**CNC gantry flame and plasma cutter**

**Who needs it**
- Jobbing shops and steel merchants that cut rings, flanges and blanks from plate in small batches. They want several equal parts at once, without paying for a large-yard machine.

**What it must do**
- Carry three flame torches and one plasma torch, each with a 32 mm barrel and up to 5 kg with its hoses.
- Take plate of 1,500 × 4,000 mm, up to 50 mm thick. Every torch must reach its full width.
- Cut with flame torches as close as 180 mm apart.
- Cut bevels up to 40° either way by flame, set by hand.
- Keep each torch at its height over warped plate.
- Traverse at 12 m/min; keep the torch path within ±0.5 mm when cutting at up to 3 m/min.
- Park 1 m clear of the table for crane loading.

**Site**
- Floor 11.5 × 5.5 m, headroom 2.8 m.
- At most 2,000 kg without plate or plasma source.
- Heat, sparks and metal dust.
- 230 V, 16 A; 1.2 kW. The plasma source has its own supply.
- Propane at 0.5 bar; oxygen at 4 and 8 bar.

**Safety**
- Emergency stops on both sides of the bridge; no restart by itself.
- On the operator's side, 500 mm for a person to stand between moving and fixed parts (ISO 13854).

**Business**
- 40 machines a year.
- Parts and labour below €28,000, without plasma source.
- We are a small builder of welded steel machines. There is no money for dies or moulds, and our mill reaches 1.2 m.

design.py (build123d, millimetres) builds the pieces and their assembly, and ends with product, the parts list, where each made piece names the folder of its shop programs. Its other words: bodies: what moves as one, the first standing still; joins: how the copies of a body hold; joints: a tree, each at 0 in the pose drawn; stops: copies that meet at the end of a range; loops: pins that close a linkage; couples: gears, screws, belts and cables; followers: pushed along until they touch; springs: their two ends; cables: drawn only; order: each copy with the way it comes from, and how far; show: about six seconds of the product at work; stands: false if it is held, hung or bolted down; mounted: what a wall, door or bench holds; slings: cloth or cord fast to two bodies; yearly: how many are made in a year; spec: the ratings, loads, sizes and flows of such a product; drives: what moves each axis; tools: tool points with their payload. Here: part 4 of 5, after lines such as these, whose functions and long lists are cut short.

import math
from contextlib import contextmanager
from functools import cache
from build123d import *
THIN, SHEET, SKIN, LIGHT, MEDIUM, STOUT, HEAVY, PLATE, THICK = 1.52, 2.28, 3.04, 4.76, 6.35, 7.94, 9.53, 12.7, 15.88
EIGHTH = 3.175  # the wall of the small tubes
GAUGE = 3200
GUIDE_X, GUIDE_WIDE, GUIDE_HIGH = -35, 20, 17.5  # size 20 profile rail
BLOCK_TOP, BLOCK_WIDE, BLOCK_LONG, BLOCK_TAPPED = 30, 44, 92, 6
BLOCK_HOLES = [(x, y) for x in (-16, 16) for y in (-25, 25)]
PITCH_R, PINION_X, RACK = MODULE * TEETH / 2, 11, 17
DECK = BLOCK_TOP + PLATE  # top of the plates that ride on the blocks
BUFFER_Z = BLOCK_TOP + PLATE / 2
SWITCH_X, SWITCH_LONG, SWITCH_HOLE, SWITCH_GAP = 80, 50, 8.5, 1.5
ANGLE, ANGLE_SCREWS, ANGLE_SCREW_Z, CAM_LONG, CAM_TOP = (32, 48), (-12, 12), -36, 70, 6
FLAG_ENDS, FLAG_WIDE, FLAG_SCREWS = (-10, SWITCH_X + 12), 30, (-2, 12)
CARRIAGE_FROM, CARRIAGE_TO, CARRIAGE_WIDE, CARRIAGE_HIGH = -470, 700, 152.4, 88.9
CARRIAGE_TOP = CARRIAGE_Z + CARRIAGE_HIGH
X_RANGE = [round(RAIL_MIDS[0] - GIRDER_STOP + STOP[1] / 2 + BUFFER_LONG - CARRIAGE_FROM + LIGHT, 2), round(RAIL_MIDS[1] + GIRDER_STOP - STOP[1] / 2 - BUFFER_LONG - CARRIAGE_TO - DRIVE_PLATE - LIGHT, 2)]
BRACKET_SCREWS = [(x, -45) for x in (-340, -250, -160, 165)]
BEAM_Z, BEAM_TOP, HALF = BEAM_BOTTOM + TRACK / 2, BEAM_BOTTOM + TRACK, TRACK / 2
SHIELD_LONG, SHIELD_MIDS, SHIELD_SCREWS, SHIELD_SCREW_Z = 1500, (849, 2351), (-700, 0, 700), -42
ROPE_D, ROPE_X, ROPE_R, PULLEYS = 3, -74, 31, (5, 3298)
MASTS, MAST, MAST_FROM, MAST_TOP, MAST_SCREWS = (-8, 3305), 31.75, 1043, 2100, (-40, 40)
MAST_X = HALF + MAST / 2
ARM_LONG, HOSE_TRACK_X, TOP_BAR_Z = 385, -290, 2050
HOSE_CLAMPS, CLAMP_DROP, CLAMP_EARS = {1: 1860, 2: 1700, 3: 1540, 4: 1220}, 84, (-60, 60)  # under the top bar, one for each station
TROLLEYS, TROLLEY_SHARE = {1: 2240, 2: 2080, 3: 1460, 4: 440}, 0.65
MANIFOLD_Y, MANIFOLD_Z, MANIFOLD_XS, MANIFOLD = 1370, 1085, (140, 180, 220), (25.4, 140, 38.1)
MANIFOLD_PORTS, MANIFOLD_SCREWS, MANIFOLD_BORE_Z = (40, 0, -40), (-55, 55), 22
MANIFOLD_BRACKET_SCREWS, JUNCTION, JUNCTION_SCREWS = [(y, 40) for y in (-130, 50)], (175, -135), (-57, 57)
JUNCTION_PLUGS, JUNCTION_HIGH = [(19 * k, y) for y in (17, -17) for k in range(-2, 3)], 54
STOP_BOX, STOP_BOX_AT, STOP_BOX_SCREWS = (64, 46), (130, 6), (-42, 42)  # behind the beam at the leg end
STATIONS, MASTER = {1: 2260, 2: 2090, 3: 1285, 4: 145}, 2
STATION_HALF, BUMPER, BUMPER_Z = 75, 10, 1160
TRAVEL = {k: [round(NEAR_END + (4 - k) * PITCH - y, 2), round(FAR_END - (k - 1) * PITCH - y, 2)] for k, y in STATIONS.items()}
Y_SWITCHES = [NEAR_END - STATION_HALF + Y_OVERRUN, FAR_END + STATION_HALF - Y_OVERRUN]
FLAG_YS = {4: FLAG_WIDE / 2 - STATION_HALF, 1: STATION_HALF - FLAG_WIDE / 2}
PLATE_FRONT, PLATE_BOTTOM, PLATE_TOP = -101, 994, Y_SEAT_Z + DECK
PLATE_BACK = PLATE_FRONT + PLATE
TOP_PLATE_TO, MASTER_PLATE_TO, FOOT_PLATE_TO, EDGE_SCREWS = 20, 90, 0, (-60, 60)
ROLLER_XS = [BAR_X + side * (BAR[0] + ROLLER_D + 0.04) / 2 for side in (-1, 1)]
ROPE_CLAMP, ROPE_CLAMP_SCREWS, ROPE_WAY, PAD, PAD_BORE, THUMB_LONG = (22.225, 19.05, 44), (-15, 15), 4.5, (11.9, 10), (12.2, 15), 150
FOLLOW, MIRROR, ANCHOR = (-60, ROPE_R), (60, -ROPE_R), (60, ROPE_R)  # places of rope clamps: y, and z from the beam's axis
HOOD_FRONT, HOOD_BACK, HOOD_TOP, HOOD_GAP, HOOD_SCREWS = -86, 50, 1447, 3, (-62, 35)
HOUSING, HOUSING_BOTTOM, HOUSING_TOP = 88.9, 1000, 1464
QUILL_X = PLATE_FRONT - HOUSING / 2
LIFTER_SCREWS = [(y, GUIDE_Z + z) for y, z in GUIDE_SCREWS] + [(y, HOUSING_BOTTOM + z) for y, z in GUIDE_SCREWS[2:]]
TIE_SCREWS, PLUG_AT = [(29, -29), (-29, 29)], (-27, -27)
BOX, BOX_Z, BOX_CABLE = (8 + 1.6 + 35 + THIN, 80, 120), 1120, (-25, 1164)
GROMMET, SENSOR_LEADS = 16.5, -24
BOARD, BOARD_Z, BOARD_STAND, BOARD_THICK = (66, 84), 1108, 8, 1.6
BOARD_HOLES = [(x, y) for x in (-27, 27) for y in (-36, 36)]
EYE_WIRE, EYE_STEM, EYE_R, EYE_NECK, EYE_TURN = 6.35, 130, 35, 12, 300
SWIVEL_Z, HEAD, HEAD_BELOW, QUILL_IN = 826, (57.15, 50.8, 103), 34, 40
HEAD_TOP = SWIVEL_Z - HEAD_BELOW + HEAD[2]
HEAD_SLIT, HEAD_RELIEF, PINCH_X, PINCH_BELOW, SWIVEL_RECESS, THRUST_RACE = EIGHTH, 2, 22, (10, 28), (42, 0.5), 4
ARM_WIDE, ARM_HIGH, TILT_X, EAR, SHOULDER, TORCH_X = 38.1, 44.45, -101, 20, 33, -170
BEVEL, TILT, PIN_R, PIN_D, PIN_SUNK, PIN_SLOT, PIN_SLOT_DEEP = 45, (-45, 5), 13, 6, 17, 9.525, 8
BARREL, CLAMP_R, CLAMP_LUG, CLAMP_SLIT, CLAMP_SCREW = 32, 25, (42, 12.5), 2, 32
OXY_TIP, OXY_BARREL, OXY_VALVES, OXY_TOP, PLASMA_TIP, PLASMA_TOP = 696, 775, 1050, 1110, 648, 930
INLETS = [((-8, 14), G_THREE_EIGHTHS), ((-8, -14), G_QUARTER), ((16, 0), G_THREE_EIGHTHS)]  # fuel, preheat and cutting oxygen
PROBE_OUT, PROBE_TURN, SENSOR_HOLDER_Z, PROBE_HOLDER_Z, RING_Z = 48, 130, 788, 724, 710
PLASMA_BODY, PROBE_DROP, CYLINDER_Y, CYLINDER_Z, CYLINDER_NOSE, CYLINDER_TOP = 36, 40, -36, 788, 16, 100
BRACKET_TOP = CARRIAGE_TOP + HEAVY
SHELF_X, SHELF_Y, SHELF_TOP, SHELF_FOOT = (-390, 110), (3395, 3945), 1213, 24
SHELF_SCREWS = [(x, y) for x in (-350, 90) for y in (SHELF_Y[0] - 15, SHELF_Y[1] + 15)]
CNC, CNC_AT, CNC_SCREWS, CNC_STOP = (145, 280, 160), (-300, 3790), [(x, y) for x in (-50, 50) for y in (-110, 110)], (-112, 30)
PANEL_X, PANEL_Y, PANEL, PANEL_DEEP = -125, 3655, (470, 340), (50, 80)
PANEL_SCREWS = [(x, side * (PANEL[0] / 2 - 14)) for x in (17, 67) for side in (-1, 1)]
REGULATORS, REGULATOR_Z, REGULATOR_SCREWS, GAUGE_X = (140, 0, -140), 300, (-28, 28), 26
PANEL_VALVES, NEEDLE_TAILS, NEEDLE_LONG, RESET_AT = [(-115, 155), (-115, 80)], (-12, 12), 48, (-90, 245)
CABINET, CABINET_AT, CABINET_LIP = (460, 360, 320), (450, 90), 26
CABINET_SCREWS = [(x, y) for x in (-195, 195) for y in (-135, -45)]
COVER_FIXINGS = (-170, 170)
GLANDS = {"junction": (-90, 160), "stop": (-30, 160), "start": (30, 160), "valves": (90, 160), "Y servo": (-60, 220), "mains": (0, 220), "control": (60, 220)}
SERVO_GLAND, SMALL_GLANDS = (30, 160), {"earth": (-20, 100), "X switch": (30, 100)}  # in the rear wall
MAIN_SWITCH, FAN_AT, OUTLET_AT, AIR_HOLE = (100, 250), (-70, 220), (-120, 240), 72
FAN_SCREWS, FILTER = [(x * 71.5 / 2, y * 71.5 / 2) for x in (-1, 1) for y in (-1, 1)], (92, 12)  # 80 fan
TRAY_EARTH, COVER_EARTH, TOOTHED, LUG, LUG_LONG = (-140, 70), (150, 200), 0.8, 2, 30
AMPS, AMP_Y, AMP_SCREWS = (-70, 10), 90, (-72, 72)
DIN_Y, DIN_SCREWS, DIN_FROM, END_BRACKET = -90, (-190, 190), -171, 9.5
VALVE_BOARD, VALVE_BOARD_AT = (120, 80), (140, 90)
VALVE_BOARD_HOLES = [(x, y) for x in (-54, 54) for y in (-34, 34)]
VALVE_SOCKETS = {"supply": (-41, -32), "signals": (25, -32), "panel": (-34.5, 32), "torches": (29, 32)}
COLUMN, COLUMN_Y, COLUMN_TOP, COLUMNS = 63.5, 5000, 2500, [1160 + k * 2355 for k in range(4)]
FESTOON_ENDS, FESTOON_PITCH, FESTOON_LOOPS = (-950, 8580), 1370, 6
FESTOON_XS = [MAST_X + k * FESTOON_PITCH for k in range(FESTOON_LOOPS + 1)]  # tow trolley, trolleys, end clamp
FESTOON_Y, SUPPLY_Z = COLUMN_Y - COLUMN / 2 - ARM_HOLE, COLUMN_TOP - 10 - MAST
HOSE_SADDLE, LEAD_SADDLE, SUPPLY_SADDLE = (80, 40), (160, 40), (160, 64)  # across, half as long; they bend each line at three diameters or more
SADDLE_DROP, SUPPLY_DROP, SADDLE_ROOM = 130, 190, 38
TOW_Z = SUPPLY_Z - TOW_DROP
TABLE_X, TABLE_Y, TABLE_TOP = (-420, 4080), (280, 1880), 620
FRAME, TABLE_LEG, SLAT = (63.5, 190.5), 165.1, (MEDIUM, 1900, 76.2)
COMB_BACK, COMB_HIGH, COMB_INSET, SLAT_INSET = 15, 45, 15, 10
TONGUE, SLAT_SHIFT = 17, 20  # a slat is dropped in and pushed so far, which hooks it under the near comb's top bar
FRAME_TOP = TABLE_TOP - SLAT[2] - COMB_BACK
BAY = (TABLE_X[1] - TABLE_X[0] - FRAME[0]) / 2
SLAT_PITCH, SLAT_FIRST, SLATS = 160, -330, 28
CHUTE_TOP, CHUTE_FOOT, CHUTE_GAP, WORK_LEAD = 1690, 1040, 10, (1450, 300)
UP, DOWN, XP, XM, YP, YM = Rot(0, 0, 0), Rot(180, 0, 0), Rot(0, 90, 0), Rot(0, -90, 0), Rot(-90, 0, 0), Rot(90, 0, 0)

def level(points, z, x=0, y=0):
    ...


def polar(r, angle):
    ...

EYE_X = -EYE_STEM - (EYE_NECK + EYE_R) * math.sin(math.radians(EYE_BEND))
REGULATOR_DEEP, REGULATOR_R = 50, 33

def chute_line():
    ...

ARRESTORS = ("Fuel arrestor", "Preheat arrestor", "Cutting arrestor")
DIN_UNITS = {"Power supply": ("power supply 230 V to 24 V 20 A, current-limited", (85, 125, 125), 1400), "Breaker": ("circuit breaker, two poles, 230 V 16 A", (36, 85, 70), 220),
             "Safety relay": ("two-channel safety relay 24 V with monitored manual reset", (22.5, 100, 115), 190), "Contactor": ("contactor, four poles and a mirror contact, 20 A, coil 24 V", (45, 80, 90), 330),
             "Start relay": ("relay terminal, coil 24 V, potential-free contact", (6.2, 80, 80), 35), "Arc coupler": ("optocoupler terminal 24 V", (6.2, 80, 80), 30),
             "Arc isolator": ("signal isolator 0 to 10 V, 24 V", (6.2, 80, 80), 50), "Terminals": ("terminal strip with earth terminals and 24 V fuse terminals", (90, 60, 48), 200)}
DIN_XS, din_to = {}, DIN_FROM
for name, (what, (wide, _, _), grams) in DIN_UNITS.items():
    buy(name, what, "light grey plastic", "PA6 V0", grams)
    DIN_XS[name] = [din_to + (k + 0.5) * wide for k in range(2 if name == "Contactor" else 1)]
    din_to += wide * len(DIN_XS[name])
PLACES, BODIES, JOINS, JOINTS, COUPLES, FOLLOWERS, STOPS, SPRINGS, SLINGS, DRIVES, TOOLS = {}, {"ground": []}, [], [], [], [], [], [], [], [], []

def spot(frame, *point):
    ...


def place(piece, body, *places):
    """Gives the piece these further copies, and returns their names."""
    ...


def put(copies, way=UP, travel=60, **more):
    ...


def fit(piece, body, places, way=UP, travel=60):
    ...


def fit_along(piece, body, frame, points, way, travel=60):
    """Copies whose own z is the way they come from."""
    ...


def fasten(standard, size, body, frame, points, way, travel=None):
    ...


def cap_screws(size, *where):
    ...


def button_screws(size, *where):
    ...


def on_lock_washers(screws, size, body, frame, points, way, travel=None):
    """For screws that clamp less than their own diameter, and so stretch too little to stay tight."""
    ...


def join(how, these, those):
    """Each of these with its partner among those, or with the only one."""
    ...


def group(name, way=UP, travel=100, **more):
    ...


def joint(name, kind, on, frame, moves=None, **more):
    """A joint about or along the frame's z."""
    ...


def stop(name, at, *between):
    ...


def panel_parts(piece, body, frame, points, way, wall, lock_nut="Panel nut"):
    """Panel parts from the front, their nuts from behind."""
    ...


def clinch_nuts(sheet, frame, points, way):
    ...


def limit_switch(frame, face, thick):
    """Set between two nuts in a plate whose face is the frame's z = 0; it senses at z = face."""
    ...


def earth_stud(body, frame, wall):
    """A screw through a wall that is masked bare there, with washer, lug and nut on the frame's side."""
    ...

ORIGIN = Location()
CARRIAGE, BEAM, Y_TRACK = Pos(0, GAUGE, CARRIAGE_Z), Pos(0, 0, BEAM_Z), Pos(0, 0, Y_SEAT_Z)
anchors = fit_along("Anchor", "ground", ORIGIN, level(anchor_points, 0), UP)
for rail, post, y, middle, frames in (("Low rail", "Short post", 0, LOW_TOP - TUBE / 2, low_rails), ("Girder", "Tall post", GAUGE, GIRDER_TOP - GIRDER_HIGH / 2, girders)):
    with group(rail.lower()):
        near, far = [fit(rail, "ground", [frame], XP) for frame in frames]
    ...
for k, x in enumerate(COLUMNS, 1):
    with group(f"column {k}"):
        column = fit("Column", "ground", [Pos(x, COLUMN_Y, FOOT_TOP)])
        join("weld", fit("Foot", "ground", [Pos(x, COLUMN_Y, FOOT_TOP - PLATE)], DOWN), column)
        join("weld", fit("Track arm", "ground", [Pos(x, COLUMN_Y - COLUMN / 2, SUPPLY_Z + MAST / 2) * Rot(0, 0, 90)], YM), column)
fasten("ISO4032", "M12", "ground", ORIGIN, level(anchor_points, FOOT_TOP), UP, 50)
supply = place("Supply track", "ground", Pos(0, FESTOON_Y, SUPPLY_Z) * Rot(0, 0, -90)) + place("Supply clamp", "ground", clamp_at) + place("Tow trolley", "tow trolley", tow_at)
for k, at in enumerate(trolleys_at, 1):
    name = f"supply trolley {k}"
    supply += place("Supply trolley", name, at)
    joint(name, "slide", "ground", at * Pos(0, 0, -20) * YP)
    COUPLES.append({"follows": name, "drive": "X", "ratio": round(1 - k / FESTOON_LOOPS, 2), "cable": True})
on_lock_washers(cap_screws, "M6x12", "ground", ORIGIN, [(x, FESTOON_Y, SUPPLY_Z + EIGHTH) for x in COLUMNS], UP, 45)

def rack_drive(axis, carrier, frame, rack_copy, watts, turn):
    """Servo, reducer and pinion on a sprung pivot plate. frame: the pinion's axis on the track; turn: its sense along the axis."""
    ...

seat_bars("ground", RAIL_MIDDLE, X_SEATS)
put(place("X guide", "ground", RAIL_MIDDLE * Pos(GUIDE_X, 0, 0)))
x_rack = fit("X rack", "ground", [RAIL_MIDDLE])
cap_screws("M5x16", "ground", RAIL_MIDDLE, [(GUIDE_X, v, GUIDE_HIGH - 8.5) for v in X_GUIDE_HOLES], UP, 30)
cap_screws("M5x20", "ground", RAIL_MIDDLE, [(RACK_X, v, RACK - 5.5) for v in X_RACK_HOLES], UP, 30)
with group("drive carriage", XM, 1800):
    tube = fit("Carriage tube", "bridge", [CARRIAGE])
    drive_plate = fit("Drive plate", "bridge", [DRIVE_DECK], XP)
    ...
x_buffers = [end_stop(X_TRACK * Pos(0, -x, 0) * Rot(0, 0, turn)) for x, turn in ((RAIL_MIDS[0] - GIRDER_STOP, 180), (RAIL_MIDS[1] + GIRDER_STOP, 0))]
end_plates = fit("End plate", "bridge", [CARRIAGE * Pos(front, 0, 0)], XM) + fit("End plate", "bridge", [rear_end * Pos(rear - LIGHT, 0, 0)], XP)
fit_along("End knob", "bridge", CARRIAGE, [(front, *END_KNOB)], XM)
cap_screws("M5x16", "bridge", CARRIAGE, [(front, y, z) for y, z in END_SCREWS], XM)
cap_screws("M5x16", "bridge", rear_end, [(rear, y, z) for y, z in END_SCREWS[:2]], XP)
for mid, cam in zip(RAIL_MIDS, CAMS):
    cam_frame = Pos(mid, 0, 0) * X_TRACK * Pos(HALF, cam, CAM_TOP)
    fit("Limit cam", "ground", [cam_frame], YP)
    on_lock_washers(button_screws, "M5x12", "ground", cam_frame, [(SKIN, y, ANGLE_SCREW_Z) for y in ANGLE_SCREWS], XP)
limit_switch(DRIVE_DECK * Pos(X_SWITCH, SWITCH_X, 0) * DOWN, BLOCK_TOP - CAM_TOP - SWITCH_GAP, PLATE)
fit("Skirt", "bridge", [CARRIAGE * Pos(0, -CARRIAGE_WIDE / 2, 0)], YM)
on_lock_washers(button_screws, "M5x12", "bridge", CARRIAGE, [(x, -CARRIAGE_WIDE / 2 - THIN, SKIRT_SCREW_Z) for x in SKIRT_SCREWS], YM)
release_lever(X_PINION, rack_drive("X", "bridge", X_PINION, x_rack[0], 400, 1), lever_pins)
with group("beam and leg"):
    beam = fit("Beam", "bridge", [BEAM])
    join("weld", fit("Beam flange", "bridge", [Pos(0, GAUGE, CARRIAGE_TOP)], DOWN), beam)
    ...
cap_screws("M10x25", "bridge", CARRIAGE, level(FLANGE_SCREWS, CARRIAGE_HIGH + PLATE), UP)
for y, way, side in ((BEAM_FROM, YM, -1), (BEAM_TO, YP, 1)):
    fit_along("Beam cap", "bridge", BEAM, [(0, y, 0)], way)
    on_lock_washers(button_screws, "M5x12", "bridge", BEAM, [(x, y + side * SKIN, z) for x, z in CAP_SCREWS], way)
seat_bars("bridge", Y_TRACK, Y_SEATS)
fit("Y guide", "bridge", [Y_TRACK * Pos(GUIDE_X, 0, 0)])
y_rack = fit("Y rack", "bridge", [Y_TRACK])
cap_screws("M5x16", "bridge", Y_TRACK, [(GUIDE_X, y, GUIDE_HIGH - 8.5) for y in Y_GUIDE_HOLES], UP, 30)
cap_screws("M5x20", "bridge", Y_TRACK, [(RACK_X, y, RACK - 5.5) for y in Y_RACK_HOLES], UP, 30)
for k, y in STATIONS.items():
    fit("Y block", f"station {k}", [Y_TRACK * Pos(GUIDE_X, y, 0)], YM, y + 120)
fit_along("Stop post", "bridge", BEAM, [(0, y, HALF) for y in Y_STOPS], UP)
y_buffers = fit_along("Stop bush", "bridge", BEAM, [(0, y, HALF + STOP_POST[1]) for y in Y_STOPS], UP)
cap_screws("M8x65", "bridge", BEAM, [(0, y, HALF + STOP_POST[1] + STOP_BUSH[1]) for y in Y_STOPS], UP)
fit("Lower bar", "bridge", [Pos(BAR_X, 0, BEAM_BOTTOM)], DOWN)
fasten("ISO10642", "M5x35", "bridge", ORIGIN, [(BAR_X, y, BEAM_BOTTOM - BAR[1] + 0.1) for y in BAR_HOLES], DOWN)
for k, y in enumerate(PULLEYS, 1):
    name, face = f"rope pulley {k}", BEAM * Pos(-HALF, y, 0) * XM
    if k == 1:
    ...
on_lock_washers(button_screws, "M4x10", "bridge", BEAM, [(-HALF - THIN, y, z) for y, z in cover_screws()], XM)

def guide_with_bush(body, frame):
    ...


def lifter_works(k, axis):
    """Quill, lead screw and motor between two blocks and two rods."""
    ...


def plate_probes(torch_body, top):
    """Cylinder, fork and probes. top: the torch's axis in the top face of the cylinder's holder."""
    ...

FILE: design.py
def torch_holder(k, axis, spread):
    """Head, arm, clamp and torch. spread: where stations must stand while this torch is swung for a bevel."""
    lift, arm_body, torch_body = f"Z{k}", f"bevel {k}", f"tilt {k}"
    swivel, torch_axis = axis * Pos(0, 0, SWIVEL_Z), axis * Pos(TORCH_X, 0, 0)
    head = fit("Head", lift, [swivel], DOWN)
    cap_screws("M6x40", lift, axis, [(PINCH_X, HEAD[1] / 2, HEAD_TOP - z) for z in PINCH_BELOW], YP)
    join("clamp", [f"Quill-{k}"], head)
    with group(f"holder {k}", XM):
        arm = fit("Torch arm", arm_body, [swivel])
        pins = fasten("ISO2338", "6x24", arm_body, swivel, [(-HEAD[0] / 2 - PIN_SUNK, 0, -PIN_R)], XP) + fasten("ISO2338", "6x24", arm_body, swivel, [(TILT_X, PIN_SUNK, -PIN_R)], YM)
        join("press", pins, arm)
        clamp = fit("Torch clamp", torch_body, [swivel * Pos(TORCH_X, 0, 0)], YM)
        fit_along("Spring washer", arm_body, swivel, [(TILT_X, -ARM_WIDE / 2, 0)], YM)
        cap_screws("M8x35", arm_body, swivel, [(TILT_X, -ARM_WIDE / 2 - 2, 0)], YM)
        if k == 4:
            holder_frame, tip = torch_axis * Pos(0, 0, CYLINDER_Z - PLATE) * Rot(0, 0, PROBE_TURN), PLASMA_TIP
            torch = put(place("Plasma torch", torch_body, torch_axis * Pos(0, 0, tip)) + place("Plasma cap", torch_body, torch_axis * Pos(0, 0, tip)), DOWN, 140)
            fit("Cylinder holder", torch_body, [holder_frame], DOWN, 150)
            fasten("ISO4026", "M5x8", torch_body, holder_frame, [(0, PLASMA_BODY / 2 + 8, PLATE / 2)], YP)
            plate_probes(torch_body, holder_frame * Pos(0, 0, PLATE))
        else:
            holder_frame, tip = torch_axis * Pos(0, 0, SENSOR_HOLDER_Z) * Rot(0, 0, PROBE_TURN), OXY_TIP
            torch = fit("Flame torch", torch_body, [torch_axis * Pos(0, 0, OXY_BARREL)], UP, 100)
            for name, (at, _) in zip(ARRESTORS, INLETS):
                fit_along(name, torch_body, torch_axis, [(*at, OXY_TOP - 10)], UP)
            fit("Sensor holder", torch_body, [holder_frame], DOWN)
            fit("Nozzle", torch_body, [torch_axis * Pos(0, 0, OXY_BARREL - 14)], DOWN)
            fit("Nozzle nut", torch_body, [torch_axis * Pos(0, 0, OXY_BARREL - 14)], DOWN, 90)
            ring_frame = holder_frame * Pos(0, 0, RING_Z - SENSOR_HOLDER_Z)
            put([copy for part in ("Height sensor", "Sensor insulator", "Sensor tip") for copy in place(part, torch_body, ring_frame * Pos(PROBE_OUT, 0, THIN))], UP, 100)
            fit("Sensor ring", torch_body, [ring_frame], DOWN)
            on_lock_washers(button_screws, "M4x10", torch_body, ring_frame, [(PROBE_OUT, 0, 0)], DOWN)
            fasten("ISO4026", "M5x8", torch_body, holder_frame, [(0, BARREL / 2 + 8, PLATE / 2), (PROBE_OUT, 12, PLATE / 2)], YP)
        cap_screws("M6x25", torch_body, swivel, [(TORCH_X - CLAMP_SCREW, -CLAMP_LUG[1], 0)], YM)
        join("clamp", torch[:1], clamp)
    fit_along("Thrust race", arm_body, swivel, [(HEAD[0] / 2, 0, 0)], XP)  # with it, 3 N m on the knob give 2.8 kN, and the swivel holds 13 N m
    fit_along("Star knob", arm_body, swivel, [(HEAD[0] / 2 + THRUST_RACE, 0, 0)], XP, 85)
    joint(arm_body, "hinge", lift, swivel * XP, range=[-BEVEL, BEVEL], holds_by=arm + head, after=spread)
    joint(torch_body, "hinge", arm_body, swivel * Pos(TILT_X, 0, 0) * YP, range=list(TILT), holds_by=clamp + arm)
    for at in (-BEVEL, BEVEL):
        stop(arm_body, at, pins[0], head[0])
    for at in TILT:
        stop(torch_body, at, pins[1], clamp[0])
    TOOLS.append({"on": torch[0], "at": spot(torch_axis, 0, 0, tip), "payload_kg": 5})


def rope_clamp(body, frame, padded, shut):
    """A slave's clamps have pad and thumb screw; the master's have neither, and each hold one end of the rope by its sleeve."""
    pad_x = ROPE_X - PLATE_BACK - ROPE_D / 2 - PAD[1] - (0 if shut else 2)
    if padded:
        with group(f"rope clamp {len(PLACES.get('Rope clamp', [])) + 1}", XP):
            fit("Rope clamp", body, [frame])
            fit("Rope pad", body, [frame * Pos(pad_x, 0, 0) * XP], XM, 20)
    else:
        fit("Rope clamp", body, [frame], XP)
    cap_screws("M5x30", body, frame, [(-PLATE, 0, z) for z in ROPE_CLAMP_SCREWS], XM)
    if padded:
        fit_along("Thumb screw", body, frame, [(pad_x, 0, 0)], XM)


SLIDES = {k: "Y" if k == MASTER else f"station {k}" for k in STATIONS}
top_plates = {}
for k, y in STATIONS.items():
    body, station, axis, track = f"station {k}", Pos(0, y, 0), Pos(QUILL_X, y, 0), Y_TRACK * Pos(0, y, 0)
    deck = track * Pos(0, 0, BLOCK_TOP)
    if k in FLAG_YS:
        with group(f"top plate {k}"):
            top_plates[k] = fit("Top plate", body, [deck])[0]
            fit("Switch flag", body, [deck * Pos(0, FLAG_YS[k], -SKIN)], DOWN)
            on_lock_washers(button_screws, "M4x10", body, deck, [(x, FLAG_YS[k], -SKIN) for x in FLAG_SCREWS], DOWN)
    else:
        top_plates[k] = fit("Master plate" if k == MASTER else "Top plate", body, [deck])[0]
    cap_screws("M5x12", body, track, level(BLOCK_HOLES, DECK - 5.5, GUIDE_X), UP, 25)
    if k == MASTER:
        rack_drive("Y", body, track * Pos(PINION_X, 0, 0), y_rack[0], 200, -1)
        fit("Drive hood", body, [deck], UP, 280)
        for way, side in ((YM, -1), (YP, 1)):
            on_lock_washers(button_screws, "M4x10", body, track, [(x, side * (STATION_HALF + THIN), BUFFER_Z) for x in HOOD_SCREWS], way)
        joint("Y", "slide", "bridge", track * Pos(GUIDE_X, 0, GUIDE_HIGH / 2) * YP, body, range=TRAVEL[k], after={SLIDES[j]: TRAVEL[j][j < k] for j in (1, 4, 3)})
    else:
        others = [j for j in STATIONS if j < k] + [j for j in reversed(STATIONS) if j > k]
        joint(body, "slide", "bridge", track * Pos(GUIDE_X, 0, GUIDE_HIGH / 2) * YP, range=TRAVEL[k], after={SLIDES[j]: TRAVEL[j][j < k] for j in others})
    with group(f"lifter {k}", XM):
        lifter_works(k, axis)
        fit("Lifter housing", body, [axis], UP, 480)
        with group(f"lower guide {k}", DOWN, 220):
            lower_bush = guide_with_bush(body, axis * Pos(0, 0, HOUSING_BOTTOM))
        fit("Station plate", body, [station * Pos(PLATE_FRONT, 0, 0)], XP)
        cap_screws("M6x30", body, station, [(PLATE_BACK, v, z) for v, z in LIFTER_SCREWS], XP)
        for v, z in (FOLLOW, ANCHOR) if k == MASTER else (FOLLOW, MIRROR):
            rope_clamp(body, station * Pos(PLATE_BACK, v, BEAM_Z + z), k != MASTER, (v, z) == FOLLOW)
        fit_along("Bumper", body, station, [(PLATE_FRONT + PLATE / 2, STATION_HALF, BUMPER_Z)], YP)
        with group(f"cap {k}"):
            cap = fit("Lifter cap", body, [axis * Pos(0, 0, HOUSING_TOP)])
            join("weld", fit("Hose eye", body, [axis * Pos(0, 0, HOUSING_TOP + SKIN + EYE_WIRE / 2)]), cap)
            fit_along("Lifter plug", body, axis, [(*PLUG_AT, HOUSING_TOP + SKIN)], UP)
            fit_along("Plug nut", body, axis, [(*PLUG_AT, HOUSING_TOP)], DOWN)
        cap_screws("M5x120", body, axis, level(TIE_SCREWS, HOUSING_TOP + SKIN), UP)
        wall = axis * Pos(-HOUSING / 2, 0, BOARD_Z) * XM * Rot(0, 0, -90)
        fit_along("Housing grommet", body, axis, [(-HOUSING / 2, *BOX_CABLE)], XM, 20)
        fit_along(f"Standoff {BOARD_STAND}", body, wall, level(BOARD_HOLES, 0), UP)
        fit_along("Lifter board", body, wall, [(0, 0, BOARD_STAND)], UP)
        fit_along("Standoff 35", body, wall, level(BOARD_HOLES, BOARD_STAND + BOARD_THICK), UP)
        fit("Board cover", body, [axis * Pos(-HOUSING / 2, 0, BOX_Z)], XM)
        fit_along("Cover grommet", body, axis, [(SENSOR_LEADS - HOUSING / 2, 0, BOX_Z - BOX[2] / 2)], DOWN, 20)
        button_screws("M3x6", body, wall, level(BOARD_HOLES, BOX[0]), UP)
        bellows = fit("Bellows", body, [axis * Pos(0, 0, HEAD_TOP)], DOWN, 160)
        join("clamp", bellows, lower_bush)
        SLINGS.append([*bellows, body, f"Z{k}"])
        torch_holder(k, axis, {"station 1": TRAVEL[1][1] / 2} if k < 3 else {})
    cap_screws("M6x25", body, station, [(PLATE_FRONT, v, PLATE_TOP - PLATE / 2) for v in EDGE_SCREWS], XM)
    if k == MASTER:  # each end of the rope is threaded through its clamp, crimped below the station and drawn up
        for (v, z), way in ((FOLLOW, YP), (ANCHOR, YM)):
            fit("Rope sleeve", body, [station * Pos(ROPE_X, v, BEAM_Z + z) * way * Pos(0, 0, ROPE_CLAMP[1] / 2)], DOWN, 150)
    with group(f"rollers {k}", DOWN):
        fit("Roller plate", body, [station * Pos(0, 0, PLATE_BOTTOM)])
        for side, x in zip(("front", "rear"), ROLLER_XS):
            seat = station * Pos(x, 0, PLATE_BOTTOM + PLATE)
            put(place("Roller stud", body, seat) + place("Roller", f"{side} roller {k}", seat * Pos(0, 0, 1.05)))
            fasten("ISO4032", "M8", body, seat, [(0, 0, -PLATE)], DOWN)
            joint(f"{side} roller {k}", "hinge", body, seat * Pos(0, 0, 6.5))
    cap_screws("M6x25", body, station, [(PLATE_FRONT, v, PLATE_BOTTOM + PLATE / 2) for v in EDGE_SCREWS], XM)
for k in STATIONS:
    stop(SLIDES[k], TRAVEL[k][0], *((top_plates[k], y_buffers[0]) if k == 4 else (f"Station plate-{k}", f"Bumper-{k + 1}")))
    stop(SLIDES[k], TRAVEL[k][1], *((top_plates[k], y_buffers[1]) if k == 1 else (f"Bumper-{k}", f"Station plate-{k - 1}")))

# Heat shields, manifolds and hose frame
fit("Heat shield", "bridge", [BEAM * Pos(HALF, y, 0) for y in SHIELD_MIDS], XP, 150)
on_lock_washers(button_screws, "M5x12", "bridge", BEAM, [(HALF + THIN, mid + y, SHIELD_SCREW_Z) for mid in SHIELD_MIDS for y in SHIELD_SCREWS], XP)
for k, y in enumerate(Y_SWITCHES, 1):
    with group(f"Y switch {k}", XP):
        fit("Switch bracket", "bridge", [Y_TRACK * Pos(HALF, y, 0)], XP)
        limit_switch(Y_TRACK * Pos(SWITCH_X, y, 0), BLOCK_TOP - SKIN - SWITCH_GAP, SKIN)
    on_lock_washers(button_screws, "M5x12", "bridge", Y_TRACK, [(HALF + SKIN, y + v, ANGLE_SCREW_Z) for v in ANGLE_SCREWS], XP)
LEG_STOP = BEAM * Pos(HALF, *STOP_BOX_AT) * XP
fit("Stop box", "bridge", [LEG_STOP], XP)
on_lock_washers(button_screws, "M5x12", "bridge", LEG_STOP, [(0, y, 5) for y in STOP_BOX_SCREWS], UP)
fit_along("Stop button", "bridge", LEG_STOP, [(0, 0, STOP_BOX[1])], UP)
GAS = Pos(0, MANIFOLD_Y, MANIFOLD_Z)
with group("manifold bracket", XP):
    clinch_nuts(fit("Manifold bracket", "bridge", [GAS * Pos(HALF, 0, 0)]), GAS, [(JUNCTION[0] + x, JUNCTION[1], -SKIN) for x in JUNCTION_SCREWS], DOWN)
on_lock_washers(button_screws, "M6x12", "bridge", GAS, [(HALF + SKIN, y, z) for y, z in MANIFOLD_BRACKET_SCREWS], XP)
fit_along("Manifold", "bridge", GAS, [(x, 0, 0) for x in MANIFOLD_XS], UP)
on_lock_washers(button_screws, "M5x12", "bridge", GAS, [(x, y, -SKIN) for x in MANIFOLD_XS for y in MANIFOLD_SCREWS], DOWN)
fit_along("Hose tail", "bridge", GAS, [(x, MANIFOLD[1] / 2, MANIFOLD_BORE_Z) for x in MANIFOLD_XS], YP)
fit_along("Hose tail", "bridge", GAS, [(x, y, MANIFOLD[2]) for x in MANIFOLD_XS[:2] for y in MANIFOLD_PORTS], UP)
for piece in ("Valve nipple", "Solenoid valve"):
    fit_along(piece, "bridge", GAS, [(MANIFOLD_XS[2], y, MANIFOLD[2]) for y in MANIFOLD_PORTS], UP)
fit_along("Junction box", "bridge", GAS, [(*JUNCTION, 0)], UP)
button_screws("M4x12", "bridge", GAS, [(JUNCTION[0] + x, JUNCTION[1], 5) for x in JUNCTION_SCREWS], UP)
HOSE_TRACK_Z, CLAMPS_Z = MAST_TOP - 5 - MAST, TOP_BAR_Z - MAST / 2
with group("hose frame", XP, 500, path=[[0, 0, 10], [0, -90, 0], [500, 0, 0]]):
    masts = fit("Mast", "bridge", [Pos(MAST_X, MASTS[0], MAST_FROM)]) + fit("Tow mast", "bridge", [Pos(MAST_X, MASTS[1], MAST_FROM)])
    join("weld", masts, fit("Top bar", "bridge", [Pos(MAST_X, MASTS[0] + MAST / 2, TOP_BAR_Z)], XP))
    join("weld", fit("Track arm", "bridge", [Pos(HALF, y, HOSE_TRACK_Z + MAST / 2) for y in MASTS], XM), masts)
    join("weld", fit_along("Tow arm", "bridge", ORIGIN, [(MAST_X, MASTS[1] + MAST / 2, TOW_Z)], YP), masts[1:])
on_lock_washers(cap_screws, "M6x12", "bridge", BEAM, [(HALF + EIGHTH, y, z) for y in MASTS for z in MAST_SCREWS], XP, 45)
festoon = place("Hose track", "bridge", Pos(HOSE_TRACK_X, 0, HOSE_TRACK_Z))
for k, y in TROLLEYS.items():
    name, kind = f"hose trolley {k}", "Lead" if k == 4 else "Hose"
    fit(f"{kind} clamp", "bridge", [Pos(MAST_X, HOSE_CLAMPS[k], CLAMPS_Z)], DOWN)
    on_lock_washers(button_screws, "M6x12", "bridge", ORIGIN, [(MAST_X, HOSE_CLAMPS[k] + ear, CLAMPS_Z - 4) for ear in CLAMP_EARS], DOWN)
    festoon += place(f"{kind} trolley", name, Pos(HOSE_TRACK_X, y, HOSE_TRACK_Z))
    joint(name, "slide", "bridge", Pos(HOSE_TRACK_X, y, HOSE_TRACK_Z - 20) * YP)
    COUPLES.append({"follows": name, "drive": SLIDES[k], "ratio": TROLLEY_SHARE, "cable": True})  # it settles between the pulls of its loop and its station
put(festoon, DOWN)
on_lock_washers(cap_screws, "M6x12", "bridge", ORIGIN, [(HOSE_TRACK_X, y, HOSE_TRACK_Z + EIGHTH) for y in MASTS], UP, 45)

# Console
fit("Console bracket", "bridge", [Pos(0, GAUGE, CARRIAGE_TOP)], YP, 400)
on_lock_washers(button_screws, "M8x16", "bridge", CARRIAGE, level(BRACKET_SCREWS, CARRIAGE_HIGH + HEAVY), UP)
CONTROL, GAS_PANEL = Pos(*CNC_AT, SHELF_TOP), Pos(PANEL_X, PANEL_Y, SHELF_TOP)
with group("console", YP, 100):
    fit("Shelf", "bridge", [Pos(0, 0, BRACKET_TOP)])
    put(place("Control", "bridge", CONTROL) + place("Keypad", "bridge", CONTROL * Pos(3 - CNC[0] / 2, 0, 0)))
    on_lock_washers(button_screws, "M5x12", "bridge", CONTROL, level(CNC_SCREWS, -SHEET), DOWN)
    fit_along("Stop button", "bridge", CONTROL, [(3 - CNC[0] / 2, *CNC_STOP)], XM)
    fit("Gas panel", "bridge", [GAS_PANEL])
    on_lock_washers(button_screws, "M5x12", "bridge", GAS_PANEL, level(PANEL_SCREWS, -SHEET), DOWN)
    fasten("ISO4032", "M5", "bridge", GAS_PANEL, level(PANEL_SCREWS, SHEET), UP)
    for y in REGULATORS:
        seat = GAS_PANEL * Pos(SHEET, y, REGULATOR_Z)
        regulator = fit("Regulator", "bridge", [seat], XP, 140)
        join("press", fit_along("Regulator knob", "bridge", seat, [(-30, 0, 0)], XM), regulator)
        on_lock_washers(button_screws, "M4x10", "bridge", seat, [(-SHEET, v, 0) for v in REGULATOR_SCREWS], XM)
        fit_along("Gauge", "bridge", seat, [(GAUGE_X, 0, REGULATOR_R + 2)], UP)
        for piece in ("Valve nipple", "Solenoid valve"):
            fit(piece, "bridge", [seat * Pos(REGULATOR_DEEP, 0, 0) * XP * Rot(0, 0, 180)], XP)
    needles = fit("Needle valve", "bridge", [GAS_PANEL * Pos(SHEET, y, z) * XM for y, z in PANEL_VALVES], XP)
    fit_along("Panel nut", "bridge", GAS_PANEL, [(0, y, z) for y, z in PANEL_VALVES], XM)
    join("press", fit_along("Valve knob", "bridge", GAS_PANEL, [(SHEET - 15, y, z) for y, z in PANEL_VALVES], XM), needles)
    panel_parts("Reset button", "bridge", GAS_PANEL, [(0, *RESET_AT)], XM, SHEET)
for pair in (SHELF_SCREWS[:2], SHELF_SCREWS[2:]):
    on_lock_washers(button_screws, "M5x12", "bridge", ORIGIN, level(pair, BRACKET_TOP + SHEET), UP)


def air_filter(wall):
    put(place("Filter grille", "bridge", wall) + place("Filter mat", "bridge", wall), wall)
    button_screws("M4x20", "bridge", wall, level(FAN_SCREWS, FILTER[1]), UP)


# Cabinet. The fan blows filtered air in, so that dust is kept out of what gaps are left
BAY_FLOOR = CARRIAGE * Pos(*CABINET_AT, CARRIAGE_HIGH)
INSIDE = BAY_FLOOR * Pos(0, 0, SHEET)
TRAY_STUD = BAY_FLOOR * Pos(CABINET[0] / 2 - SHEET, *TRAY_EARTH) * XM
COVER_STUD = BAY_FLOOR * Pos(COVER_EARTH[0], CABINET[1] / 2 - THIN, COVER_EARTH[1]) * YM
with group("cabinet", UP, 100):
    tray = fit("Cabinet tray", "bridge", [BAY_FLOOR])
    clinch_nuts(tray, BAY_FLOOR, [(x, AMP_Y + y, 0) for x in AMPS for y in AMP_SCREWS], DOWN)
    for way, side in ((YP, -1), (YM, 1)):
        clinch_nuts(tray, BAY_FLOOR, [(x, side * (CABINET[1] / 2 - THIN - SHEET), CABINET_LIP - 9) for x in COVER_FIXINGS], way)
    earth_stud("bridge", TRAY_STUD, SHEET)
    panel_parts("Gland", "bridge", BAY_FLOOR, [(-CABINET[0] / 2, y, z) for y, z in GLANDS.values()], XM, SHEET, "Gland nut")
    panel_parts("Gland", "bridge", BAY_FLOOR, [(CABINET[0] / 2, *SERVO_GLAND)], XP, SHEET, "Gland nut")
    panel_parts("Small gland", "bridge", BAY_FLOOR, [(CABINET[0] / 2, y, z) for y, z in SMALL_GLANDS.values()], XP, SHEET, "Small gland nut")
    panel_parts("Main switch", "bridge", BAY_FLOOR, [(CABINET[0] / 2, *MAIN_SWITCH)], XP, SHEET)
    fit_along("Fan", "bridge", BAY_FLOOR, [(CABINET[0] / 2 - SHEET, *FAN_AT)], XM)
    air_filter(BAY_FLOOR * Pos(CABINET[0] / 2, *FAN_AT) * XP)
    join("clamp", fit("Cabinet seal", "bridge", [BAY_FLOOR * Rot(0, 0, turn) * Pos(CABINET[0] / 2, 0, 0) for turn in (0, 180)], UP, 320), tray)
    for axis, x in zip("XY", AMPS):
        fit_along(f"{axis} amplifier", "bridge", INSIDE, [(x, AMP_Y, 0)], UP)
    button_screws("M4x10", "bridge", INSIDE, [(x, AMP_Y + y, 4) for x in AMPS for y in AMP_SCREWS], UP)
    fit_along(f"Standoff {BOARD_STAND}", "bridge", INSIDE, level(VALVE_BOARD_HOLES, 0, *VALVE_BOARD_AT), UP)
    fasten("ISO4032", "M3", "bridge", BAY_FLOOR, level(VALVE_BOARD_HOLES, 0, *VALVE_BOARD_AT), DOWN)
    fit_along("Valve board", "bridge", INSIDE, [(*VALVE_BOARD_AT, BOARD_STAND)], UP)
    button_screws("M3x6", "bridge", INSIDE, level(VALVE_BOARD_HOLES, BOARD_STAND + BOARD_THICK, *VALVE_BOARD_AT), UP)
on_lock_washers(button_screws, "M6x12", "bridge", INSIDE, level(CABINET_SCREWS, 0), UP)
top_hat = fit_along("Top-hat rail", "bridge", INSIDE, [(0, DIN_Y, 0)], UP)
on_lock_washers(button_screws, "M5x12", "bridge", INSIDE, [(x, DIN_Y, 1) for x in DIN_SCREWS], UP)
for name, xs in DIN_XS.items():
    for x in xs:
        join("snap", fit_along(name, "bridge", INSIDE, [(x, DIN_Y, 0)], UP), top_hat)
end_brackets = fit_along("End bracket", "bridge", INSIDE, [(x, DIN_Y, 0) for x in (DIN_FROM - END_BRACKET / 2, din_to + END_BRACKET / 2)], UP)
join("snap", end_brackets, top_hat)  # once snapped on, each is clamped to the rail by its own screw
with group("cabinet cover", UP, 330):
    fit("Cabinet cover", "bridge", [BAY_FLOOR])
    earth_stud("bridge", COVER_STUD, THIN)
    outlet = BAY_FLOOR * Pos(OUTLET_AT[0], CABINET[1] / 2, OUTLET_AT[1]) * YP
    air_filter(outlet)
    fasten("ISO4032", "M4", "bridge", outlet, level(FAN_SCREWS, -THIN), DOWN)
for way, side in ((YM, -1), (YP, 1)):
    on_lock_washers(button_screws, "M4x10", "bridge", BAY_FLOOR, [(x, side * CABINET[1] / 2, CABINET_LIP - 9) for x in COVER_FIXINGS], way)

# Table
bays = [TABLE_X[0] + FRAME[0] / 2 + k * BAY for k in range(3)]
frame_z = FRAME_TOP - FRAME[1] / 2
with group("table", XM, 5000):
    side_ys = (TABLE_Y[0] + FRAME[0] / 2, TABLE_Y[1] - FRAME[0] / 2)
    sides = fit("Table side", "ground", [Pos(TABLE_X[0], y, frame_z) for y in side_ys])
    crosses = fit("Table cross", "ground", [Pos(x, TABLE_Y[0] + FRAME[0], frame_z) for x in bays], UP, 200)
    legs, combs = [], []
    for side, y, inward, kind in zip(sides, side_ys, (1, -1), ("Keeper comb", "Slat comb")):
        these = fit("Table leg", "ground", [Pos(x, y + inward * (TABLE_LEG - FRAME[0]) / 2, 0) for x in bays], DOWN)
        caps = fit("Table cap", "ground", [Pos(TABLE_X[0], y, frame_z) * XM * Rot(0, 0, 180)], XM) + fit_along("Table cap", "ground", ORIGIN, [(TABLE_X[1], y, frame_z)], XP)
        for x in (SLAT_FIRST, SLAT_FIRST + SLATS // 2 * SLAT_PITCH):
            combs += fit(kind, "ground", [Pos(x, y + inward * COMB_INSET, FRAME_TOP)])
        join("weld", crosses + these + caps + combs[-2:], [side])
        legs += these
    ends = fit("Chute end", "ground", [Pos(x - 20, 0, 0) for x in bays], DOWN)
    join("weld", ends, crosses)
    join("weld", ends, legs[:3])
    (y0, z0), (y1, z1) = chute_line()
    chutes = fit("Chute", "ground", [Pos(x - 20, y0, z0) * Rot(math.degrees(math.atan2(z1 - z0, y1 - y0)), 0, 0) for x in bays[:2]], DOWN, 330)
    join("weld", chutes * 2, ends[:2] + ends[1:])
    WORK_STUD = Pos(bays[2] - 20 + LIGHT / 2, *WORK_LEAD) * XP * Rot(0, 0, -90)
    earth_stud("ground", WORK_STUD, LIGHT)
    slats = place("Slat", "ground", *[Pos(SLAT_FIRST + k * SLAT_PITCH, TABLE_Y[0] + SLAT_INSET, FRAME_TOP + COMB_BACK) for k in range(SLATS)])
    put(slats, path=[[0, -SLAT_SHIFT, 0], [0, 0, 60]])
    for k, slat in enumerate(slats):
        join("rests", [slat, slat], combs[k // (SLATS // 2)::2])

work = fit("Work plate", "ground", [Pos(0, 0, TABLE_TOP)], XM, 4600)
JOINS.extend([work[0], slat, "rests"] for slat in slats[:25:4])

# ---------------------------------------------------------------- rope, hoses and cables

# Each cable is drawn as one line, with all its cores, and hoses without their ferrules
# Supply rails
#   230 V 16 A: festoon, gland, shrouded terminals, main switch, breaker, then the power supply and, through two poles of both contactors in series, both servo amplifiers.
#   Earth: the mains cable's core ends on the terminals; tray, cover and bridge each have a lead from there to a stud of their own, and amplifiers and servos a core in their cables.
#   24 V 20 A: power supply to the fuse terminals; from there to control, safety relay, arc isolator and fan, and through the other two poles of both contactors to the valve board and the four lifter boards.
# Loads and inputs
#   X servo (400 W, 8.4 A peak) and its encoder: X amplifier, by a screened hybrid cable through a rear gland. No brake.
#   Y servo (200 W, 4.8 A peak) and its encoder: Y amplifier, by a hybrid cable over clamp 2 and trolley 2. No brake.
#   Both amplifiers take their commands from the control, by the terminals.
#   Lift motors (24 V, 1.8 A, 2.4 A peak) through their suppressors, lift switches, height sensors and plate probes: each station's lifter board, fed by its lifter cable from the junction box.
#   Cutting height: keyed in at the control, which sends each lifter board its set value by the lifter cable.
#   Six solenoid valves (24 V, 0.2 A each): valve board; those of the panel by the valve cable, those of the torches by the terminals and the junction box.
#   Valve of the probe cylinder (24 V, 0.08 A): valve board, by the terminals, station 4's lifter cable and its board.
#   Plasma source (it stands apart and is left out): its current goes out by the sleeve and back by the table's work lead. Its interface cable ends on three isolating units:
#     the start relay, which the valve board works, gives it a potential-free contact; the arc coupler tells the control that the arc has struck;
#     the arc isolator passes its 50:1 arc voltage to station 4's lifter board, which holds the height by it during the cut.
#   Three limit switches: inputs of the control, by the terminals; those of Y through the junction box.
#   Two stop buttons: both channels of the safety relay. Each drops a contactor, and so the drives, the lifters, every valve and the arc.
#   Reset button on the gas panel: the safety relay's start input, through both mirror contacts, by the control's cable. Nothing restarts until it is pressed.
#   Fan: terminals.
CABLES = []
HOSES, LEAD_BLACK, LEAD_GREY, SLEEVE, EARTH, TIE = ("#8a6048 rubber", "#6f6f5c rubber", "#7d7058 rubber"), "black rubber", "#9a8666 rubber", "#6c665c rubber", "#9fb52e plastic", "#c9bc98 plastic"
LEAN = {1: 60, 2: 40, 3: 285, 4: 190}  # of the hoses over each station, toward the drive side
CURL_R, CURL_DROP, CURL_TURN = 50, {1: 135, 2: 135, 3: 40}, 60  # of the slack in front of each flame torch; turned from -x toward the leg, so that its three hoses lie side by side
SENSOR_SLACK_Z, PROBE_SLACK_Z, VALVE_SLACK_Z = 850, 720, 785  # the leads to a torch hang down so far, and follow its lift, bevel and tilt and the probes' stroke
SPARE, PLUG = 1.04, 10  # a loop is so much longer than its widest span
X_, Y_, Z_ = Vector(1, 0, 0), Vector(0, 1, 0), Vector(0, 0, 1)


def cable(d, finish, *stretches):
    """Each stretch is a body, then its points: (x, y, z), or (x, y, z, heading) where the heading is fixed."""
    points = [(body, Vector(*p[:3]), p[3] if len(p) > 3 else None) for body, *rest in stretches for p in rest]
    way = []
    for k, (body, at, heading) in enumerate(points):
        if heading is None:
            steps = [b[1] - a[1] for a, b in zip(points[max(k - 1, 0):k + 1], points[max(k, 1):k + 2])]
            heading = sum((step.normalized() for step in steps), Vector())
        way.append([body, [round(v, 1) for v in at], [round(v, 3) for v in heading.normalized()]])
    CABLES.append({"d": d, "finish": finish, "through": way})


def gland(name, inward=1):
    """The way through one of the cabinet's glands."""
    side = -1 if name in GLANDS else 1
    y, z = {**GLANDS, **SMALL_GLANDS, "X servo": SERVO_GLAND}[name]
    return [(*spot(BAY_FLOOR, side * (CABINET[0] / 2 + out), y, z), -side * inward * X_) for out in (35, -20)][::inward]


def within(x, y, z, *heading):
    return (*spot(INSIDE, x, y, z), *heading)


def din_top(name, dx=0, dy=0, heading=-1, copy=0):
    _, (_, _, high), _ = DIN_UNITS[name]
    return within(DIN_XS[name][copy] + dx, DIN_Y + dy, high, heading * Z_)


def valve_socket(name, heading=-1):
    x, y = VALVE_SOCKETS[name]
    return within(VALVE_BOARD_AT[0] + x, VALVE_BOARD_AT[1] + y, BOARD_STAND + BOARD_THICK + PLUG, heading * Z_)


def junction_plug(k, heading=1):
    x, y = JUNCTION_PLUGS[k]
    return (*spot(GAS, JUNCTION[0] + x, JUNCTION[1] + y, JUNCTION_HIGH), heading * Z_)


def lug_end(frame, heading=-1):
    return (*spot(frame, 0, LUG_LONG, TOOTHED + 4.6), heading * frame.y_axis.direction)


def low_point(start, end, widest):
    """The bottom of a loop between two saddles, long enough for its widest span."""
    a, b = Vector(*start[:3]), Vector(*end[:3])
    return tuple((a + b) / 2 - Z_ * 0.44 * math.sqrt((SPARE * widest) ** 2 - (b - a).length ** 2))


def rising(k, start, dy, d):
    """From the manifolds' shelf up to the back of station k's end clamp."""
    r, y = (LEAD_SADDLE if k == 4 else HOSE_SADDLE)[0] / 2, HOSE_CLAMPS[k] + dy
    return [(start[0] + 50, (3 * start[1] + y) / 4, 1430), (MAST_X + r + d / 2 + 2, y, CLAMPS_Z - CLAMP_DROP - r, Z_)]


def overhead(k, dy, d):
    """Clamped on the saddles of station k's end clamp and trolley; the slack for its travel hangs between them."""
    clamp = (MAST_X, HOSE_CLAMPS[k] + dy, CLAMPS_Z - CLAMP_DROP + d / 2 + 1, -X_)
    trolley_top = (HOSE_TRACK_X, TROLLEYS[k] + dy, HOSE_TRACK_Z - SADDLE_DROP + d / 2 + 1, -X_)
    widest = max(math.hypot(MAST_X - HOSE_TRACK_X, TROLLEYS[k] + TROLLEY_SHARE * end - HOSE_CLAMPS[k]) for end in TRAVEL[k])
    return ("bridge", clamp, low_point(clamp, trolley_top, widest)), (f"hose trolley {k}", trolley_top)


def curl(k, x, y, z):
    """Hangs in front of a flame torch and arches over into the inlet at x, y, z; the slack for lift, bevel, tilt and the trolley's lag."""
    inlet, out, drop = Vector(x, y, z), Vector(*polar(1, 180 + CURL_TURN)), CURL_DROP[k]
    bends = [(4, drop, -Z_), (3, drop + CURL_R, -out), (2, drop, Z_), (2, 0, Z_), (1, -CURL_R, -out), (0, 0, -Z_)]
    return [(*(inlet + out * radii * CURL_R - Z_ * below), heading) for radii, below, heading in bends]


def tie(frame, x0, x1, y0, y1):
    """A cable tie round a tube and the lines on it, in the frame's xy plane."""
    corners = [(x0 + 6, y0, X_), (x1 - 6, y0, X_), (x1, y0 + 6, Y_), (x1, y1 - 6, Y_), (x1 - 6, y1, -X_), (x0 + 6, y1, -X_), (x0, y1 - 6, -Y_), (x0, y0 + 6, -Y_), (x0 + 6, y0, X_)]
    cable(2, TIE, ("bridge", *[(*spot(frame, x, y, 0), frame.x_axis.direction * h.X + frame.y_axis.direction * h.Y) for x, y, h in corners]))


# The wire rope, 7 x 19: each end is held in one of the master's clamps by a sleeve
rope_ends = [(ROPE_X, STATIONS[MASTER] + y - math.copysign(ROPE_CLAMP[1] / 2 + 10, y), BEAM_Z + z, -Y_) for y, z in (FOLLOW, ANCHOR)]
cable(ROPE_D, "steel", (f"station {MASTER}", rope_ends[0]),
      ("bridge", *[(ROPE_X, PULLEYS[0] + polar(ROPE_R, a)[0], BEAM_Z + polar(ROPE_R, a)[1], Vector(0, *polar(1, a + 90))) for a in range(90, 271, 45)],
       *[(ROPE_X, PULLEYS[1] + polar(ROPE_R, a)[0], BEAM_Z + polar(ROPE_R, a)[1], Vector(0, *polar(1, a + 90))) for a in range(-90, 91, 45)]),
      (f"station {MASTER}", rope_ends[1]))

# Supply festoon: mains, plasma interface, fuel, preheat oxygen, cutting oxygen, the probes' air and the plasma lead.
# The tow trolley's clamp takes their pull; from there they are tied along the tow arm and down its mast.
TOW_MAST = Pos(MAST_X, MASTS[1], 0)


def festooned(d, dy, across, below):
    """From the floor over all saddles, and along the tow arm. across, below: the line's place under that arm."""
    y, top = FESTOON_Y + dy, SUPPLY_Z - SUPPLY_DROP + d / 2 + 1
    bodies = ["tow trolley", *[f"supply trolley {k}" for k in range(1, FESTOON_LOOPS)], "ground"]
    way = [("ground", (COLUMNS[-1] + 250, COLUMN_Y + dy, d / 2, Z_), (COLUMNS[-1] + 250, COLUMN_Y + dy - 60, 1900))]
    for x, body in list(zip(FESTOON_XS, bodies))[:0:-1]:
        way.append((body, (x, y, top, -X_), low_point((x, y, top), (x - FESTOON_PITCH, y, top), FESTOON_PITCH - X_RANGE[0] / FESTOON_LOOPS + 30 + dy / 4)))
    under = [(MAST_X + across, v, TOW_Z - MAST / 2 - below, -Y_) for v in (FESTOON_Y - 388, 3540)]
    return *way, ("tow trolley", (MAST_X, y, top, -X_)), ("bridge", (MAST_X - 190 - dy, FESTOON_Y - 170, top - 15, -Y_), *under)


def down_the_mast(dx, dy):
    return [(MAST_X + MAST / 2 + dx, MASTS[1] + dy, z, -Z_) for z in (2120, 1420)]


for z in (1430, 1710, 1990):
    tie(TOW_MAST * Pos(0, 0, z), -18, 43, -22, 22)
for y in (3560, 3885, FESTOON_Y - 408):
    tie(Pos(MAST_X, y, TOW_Z) * YM, -22, 22, -73, 18)
cable(11, LEAD_BLACK, *festooned(11, -40, -12, 19), ("bridge", *down_the_mast(19, -7), *gland("mains"), within(20, -30, 215), din_top("Terminals", 30, 0)))
cable(9, LEAD_BLACK, *festooned(9, -52, 12, 19), ("bridge", *down_the_mast(19, 7), *gland("start"), within(-120, 30, 165, X_), within(20, -20, 160), din_top("Arc coupler", 0, 15)))
for g, (hose, y) in enumerate(zip(HOSES, REGULATORS)):
    side, x, z = g - 1, PANEL_X + SHEET + GAUGE_X, SHELF_TOP + REGULATOR_Z - REGULATOR_R - 24
    cable(13, hose, *festooned(13, 14 * side - 12, 13 * side, 7),
          ("bridge", *down_the_mast(7, -13 * side), (95, 3420 - 13 * side, 1305 + 13 * side, Y_), (x + 75, PANEL_Y + y - 20, z - 110), (x, PANEL_Y + y, z, Z_)))
y = STATIONS[4]
eye_x = QUILL_X + EYE_X


def to_station_4(d, dx, dy):
    """Past the mast, along the top bar, and over the clamp and the trolley of the plasma station."""
    z = TOP_BAR_Z + MAST / 2 + d / 2 + 1
    return ("bridge", (MAST_X + 65 + dx, MASTS[1], 2210), (MAST_X + dx, 2950, z, -Y_), (MAST_X + dx, 1900, z, -Y_), (MAST_X + 150 + dx, HOSE_CLAMPS[4] + 150, 1990, -Y_)), *overhead(4, dy, d)


cable(30, SLEEVE, *festooned(30, 40, 0, 40), *to_station_4(30, -4, 0),
      ("station 4", (-535, y + 70, 1720), (eye_x + 8, y - 8, HOUSING_TOP + 5, -Z_), (-270, y - 85, 1340), (-140, y - 120, 1180, -Z_), (-220, y - 95, 1050, -X_)),
      ("tilt 4", (QUILL_X + TORCH_X, y, PLASMA_TOP + 30, -Z_), (QUILL_X + TORCH_X, y, PLASMA_TOP, -Z_)))
valve_x, valve_y, valve_z = spot(PLACES["Probe cylinder"][0], 0, 0, CYLINDER_TOP)
cable(10, HOSES[2], *festooned(10, 17, 0, 19), *to_station_4(10, 17, -22),
      ("station 4", (-560, y + 70, 1720), (eye_x - 16, y + 6, HOUSING_TOP + 5, -Z_), (eye_x - 35, y - 25, 1250, -Z_)),
      ("tilt 4", (valve_x - 40, y - 32, 930, -Z_), (valve_x - 62, y + 2, 868), (valve_x - 55, y + 42, 940, Z_), (valve_x - 28, y + 40, 1000), (valve_x, valve_y, valve_z + 45, -Z_), (valve_x, valve_y, valve_z, -Z_)))
lead = lug_end(WORK_STUD, 1)
cable(9, LEAD_BLACK, ("ground", lead, (lead[0] + 90, lead[1] + 150, 5, Y_), (lead[0] + 120, GAUGE, 5, Y_), (lead[0] + 600, COLUMN_Y - 250, 5, X_), (COLUMNS[-1] + 90, COLUMN_Y - 250, 5, X_)))

# Gas: regulator, solenoid valve and, for fuel and preheat oxygen, a needle valve; then along the back of the beam to a manifold, and from there to the three flame torches
for g, (hose, x, y) in enumerate(zip(HOSES, MANIFOLD_XS, REGULATORS)):
    outlet = (PANEL_X + SHEET + REGULATOR_DEEP + 84, PANEL_Y + y, SHELF_TOP + REGULATOR_Z, X_)
    way = [outlet, (110 + 15 * g, outlet[1] - 30, 1440, -Z_)]
    if g < len(PANEL_VALVES):
        needle_out, needle_in = [spot(GAS_PANEL, SHEET + NEEDLE_LONG, PANEL_VALVES[g][0] + v, PANEL_VALVES[g][1]) for v in NEEDLE_TAILS]
        cable(13, hose, ("bridge", *way, (needle_in[0] + 90, needle_in[1] + 40, needle_in[2]), (*needle_in, -X_)))
        way = [(*needle_out, X_), (needle_out[0] + 120, needle_out[1] - 25, needle_out[2])]
    cable(13, hose, ("bridge", *way, (135 + 15 * g, 3420, 1275, -Y_), (125 + 15 * g, 3080, 1110, -Y_), (110 + 15 * g, 2300, 1105, -Y_), (x, MANIFOLD_Y + MANIFOLD[1] / 2 + 29, MANIFOLD_Z + MANIFOLD_BORE_Z, -Y_)))
    (dx, dy), _ = INLETS[g]
    for k, port in zip((1, 2, 3), MANIFOLD_PORTS):
        y = STATIONS[k]
        start = (x, MANIFOLD_Y + port, MANIFOLD_Z + MANIFOLD[2] + (84 if g == 2 else 29), Z_)
        cable(13, hose, ("bridge", start, *rising(k, start, 14 * (g - 1), 13)), *overhead(k, 14 * (g - 1), 13),
              (f"station {k}", (eye_x - 95 + dx, y + LEAN[k] + 0.6 * dy, 1720), (eye_x + 0.6 * dx, y + 0.6 * dy, HOUSING_TOP + 5, -Z_), (eye_x - 75 + dx, y - 80 + dy, 1310)),
              (f"tilt {k}", *curl(k, QUILL_X + TORCH_X + dx, y + dy, OXY_TOP + 78)))
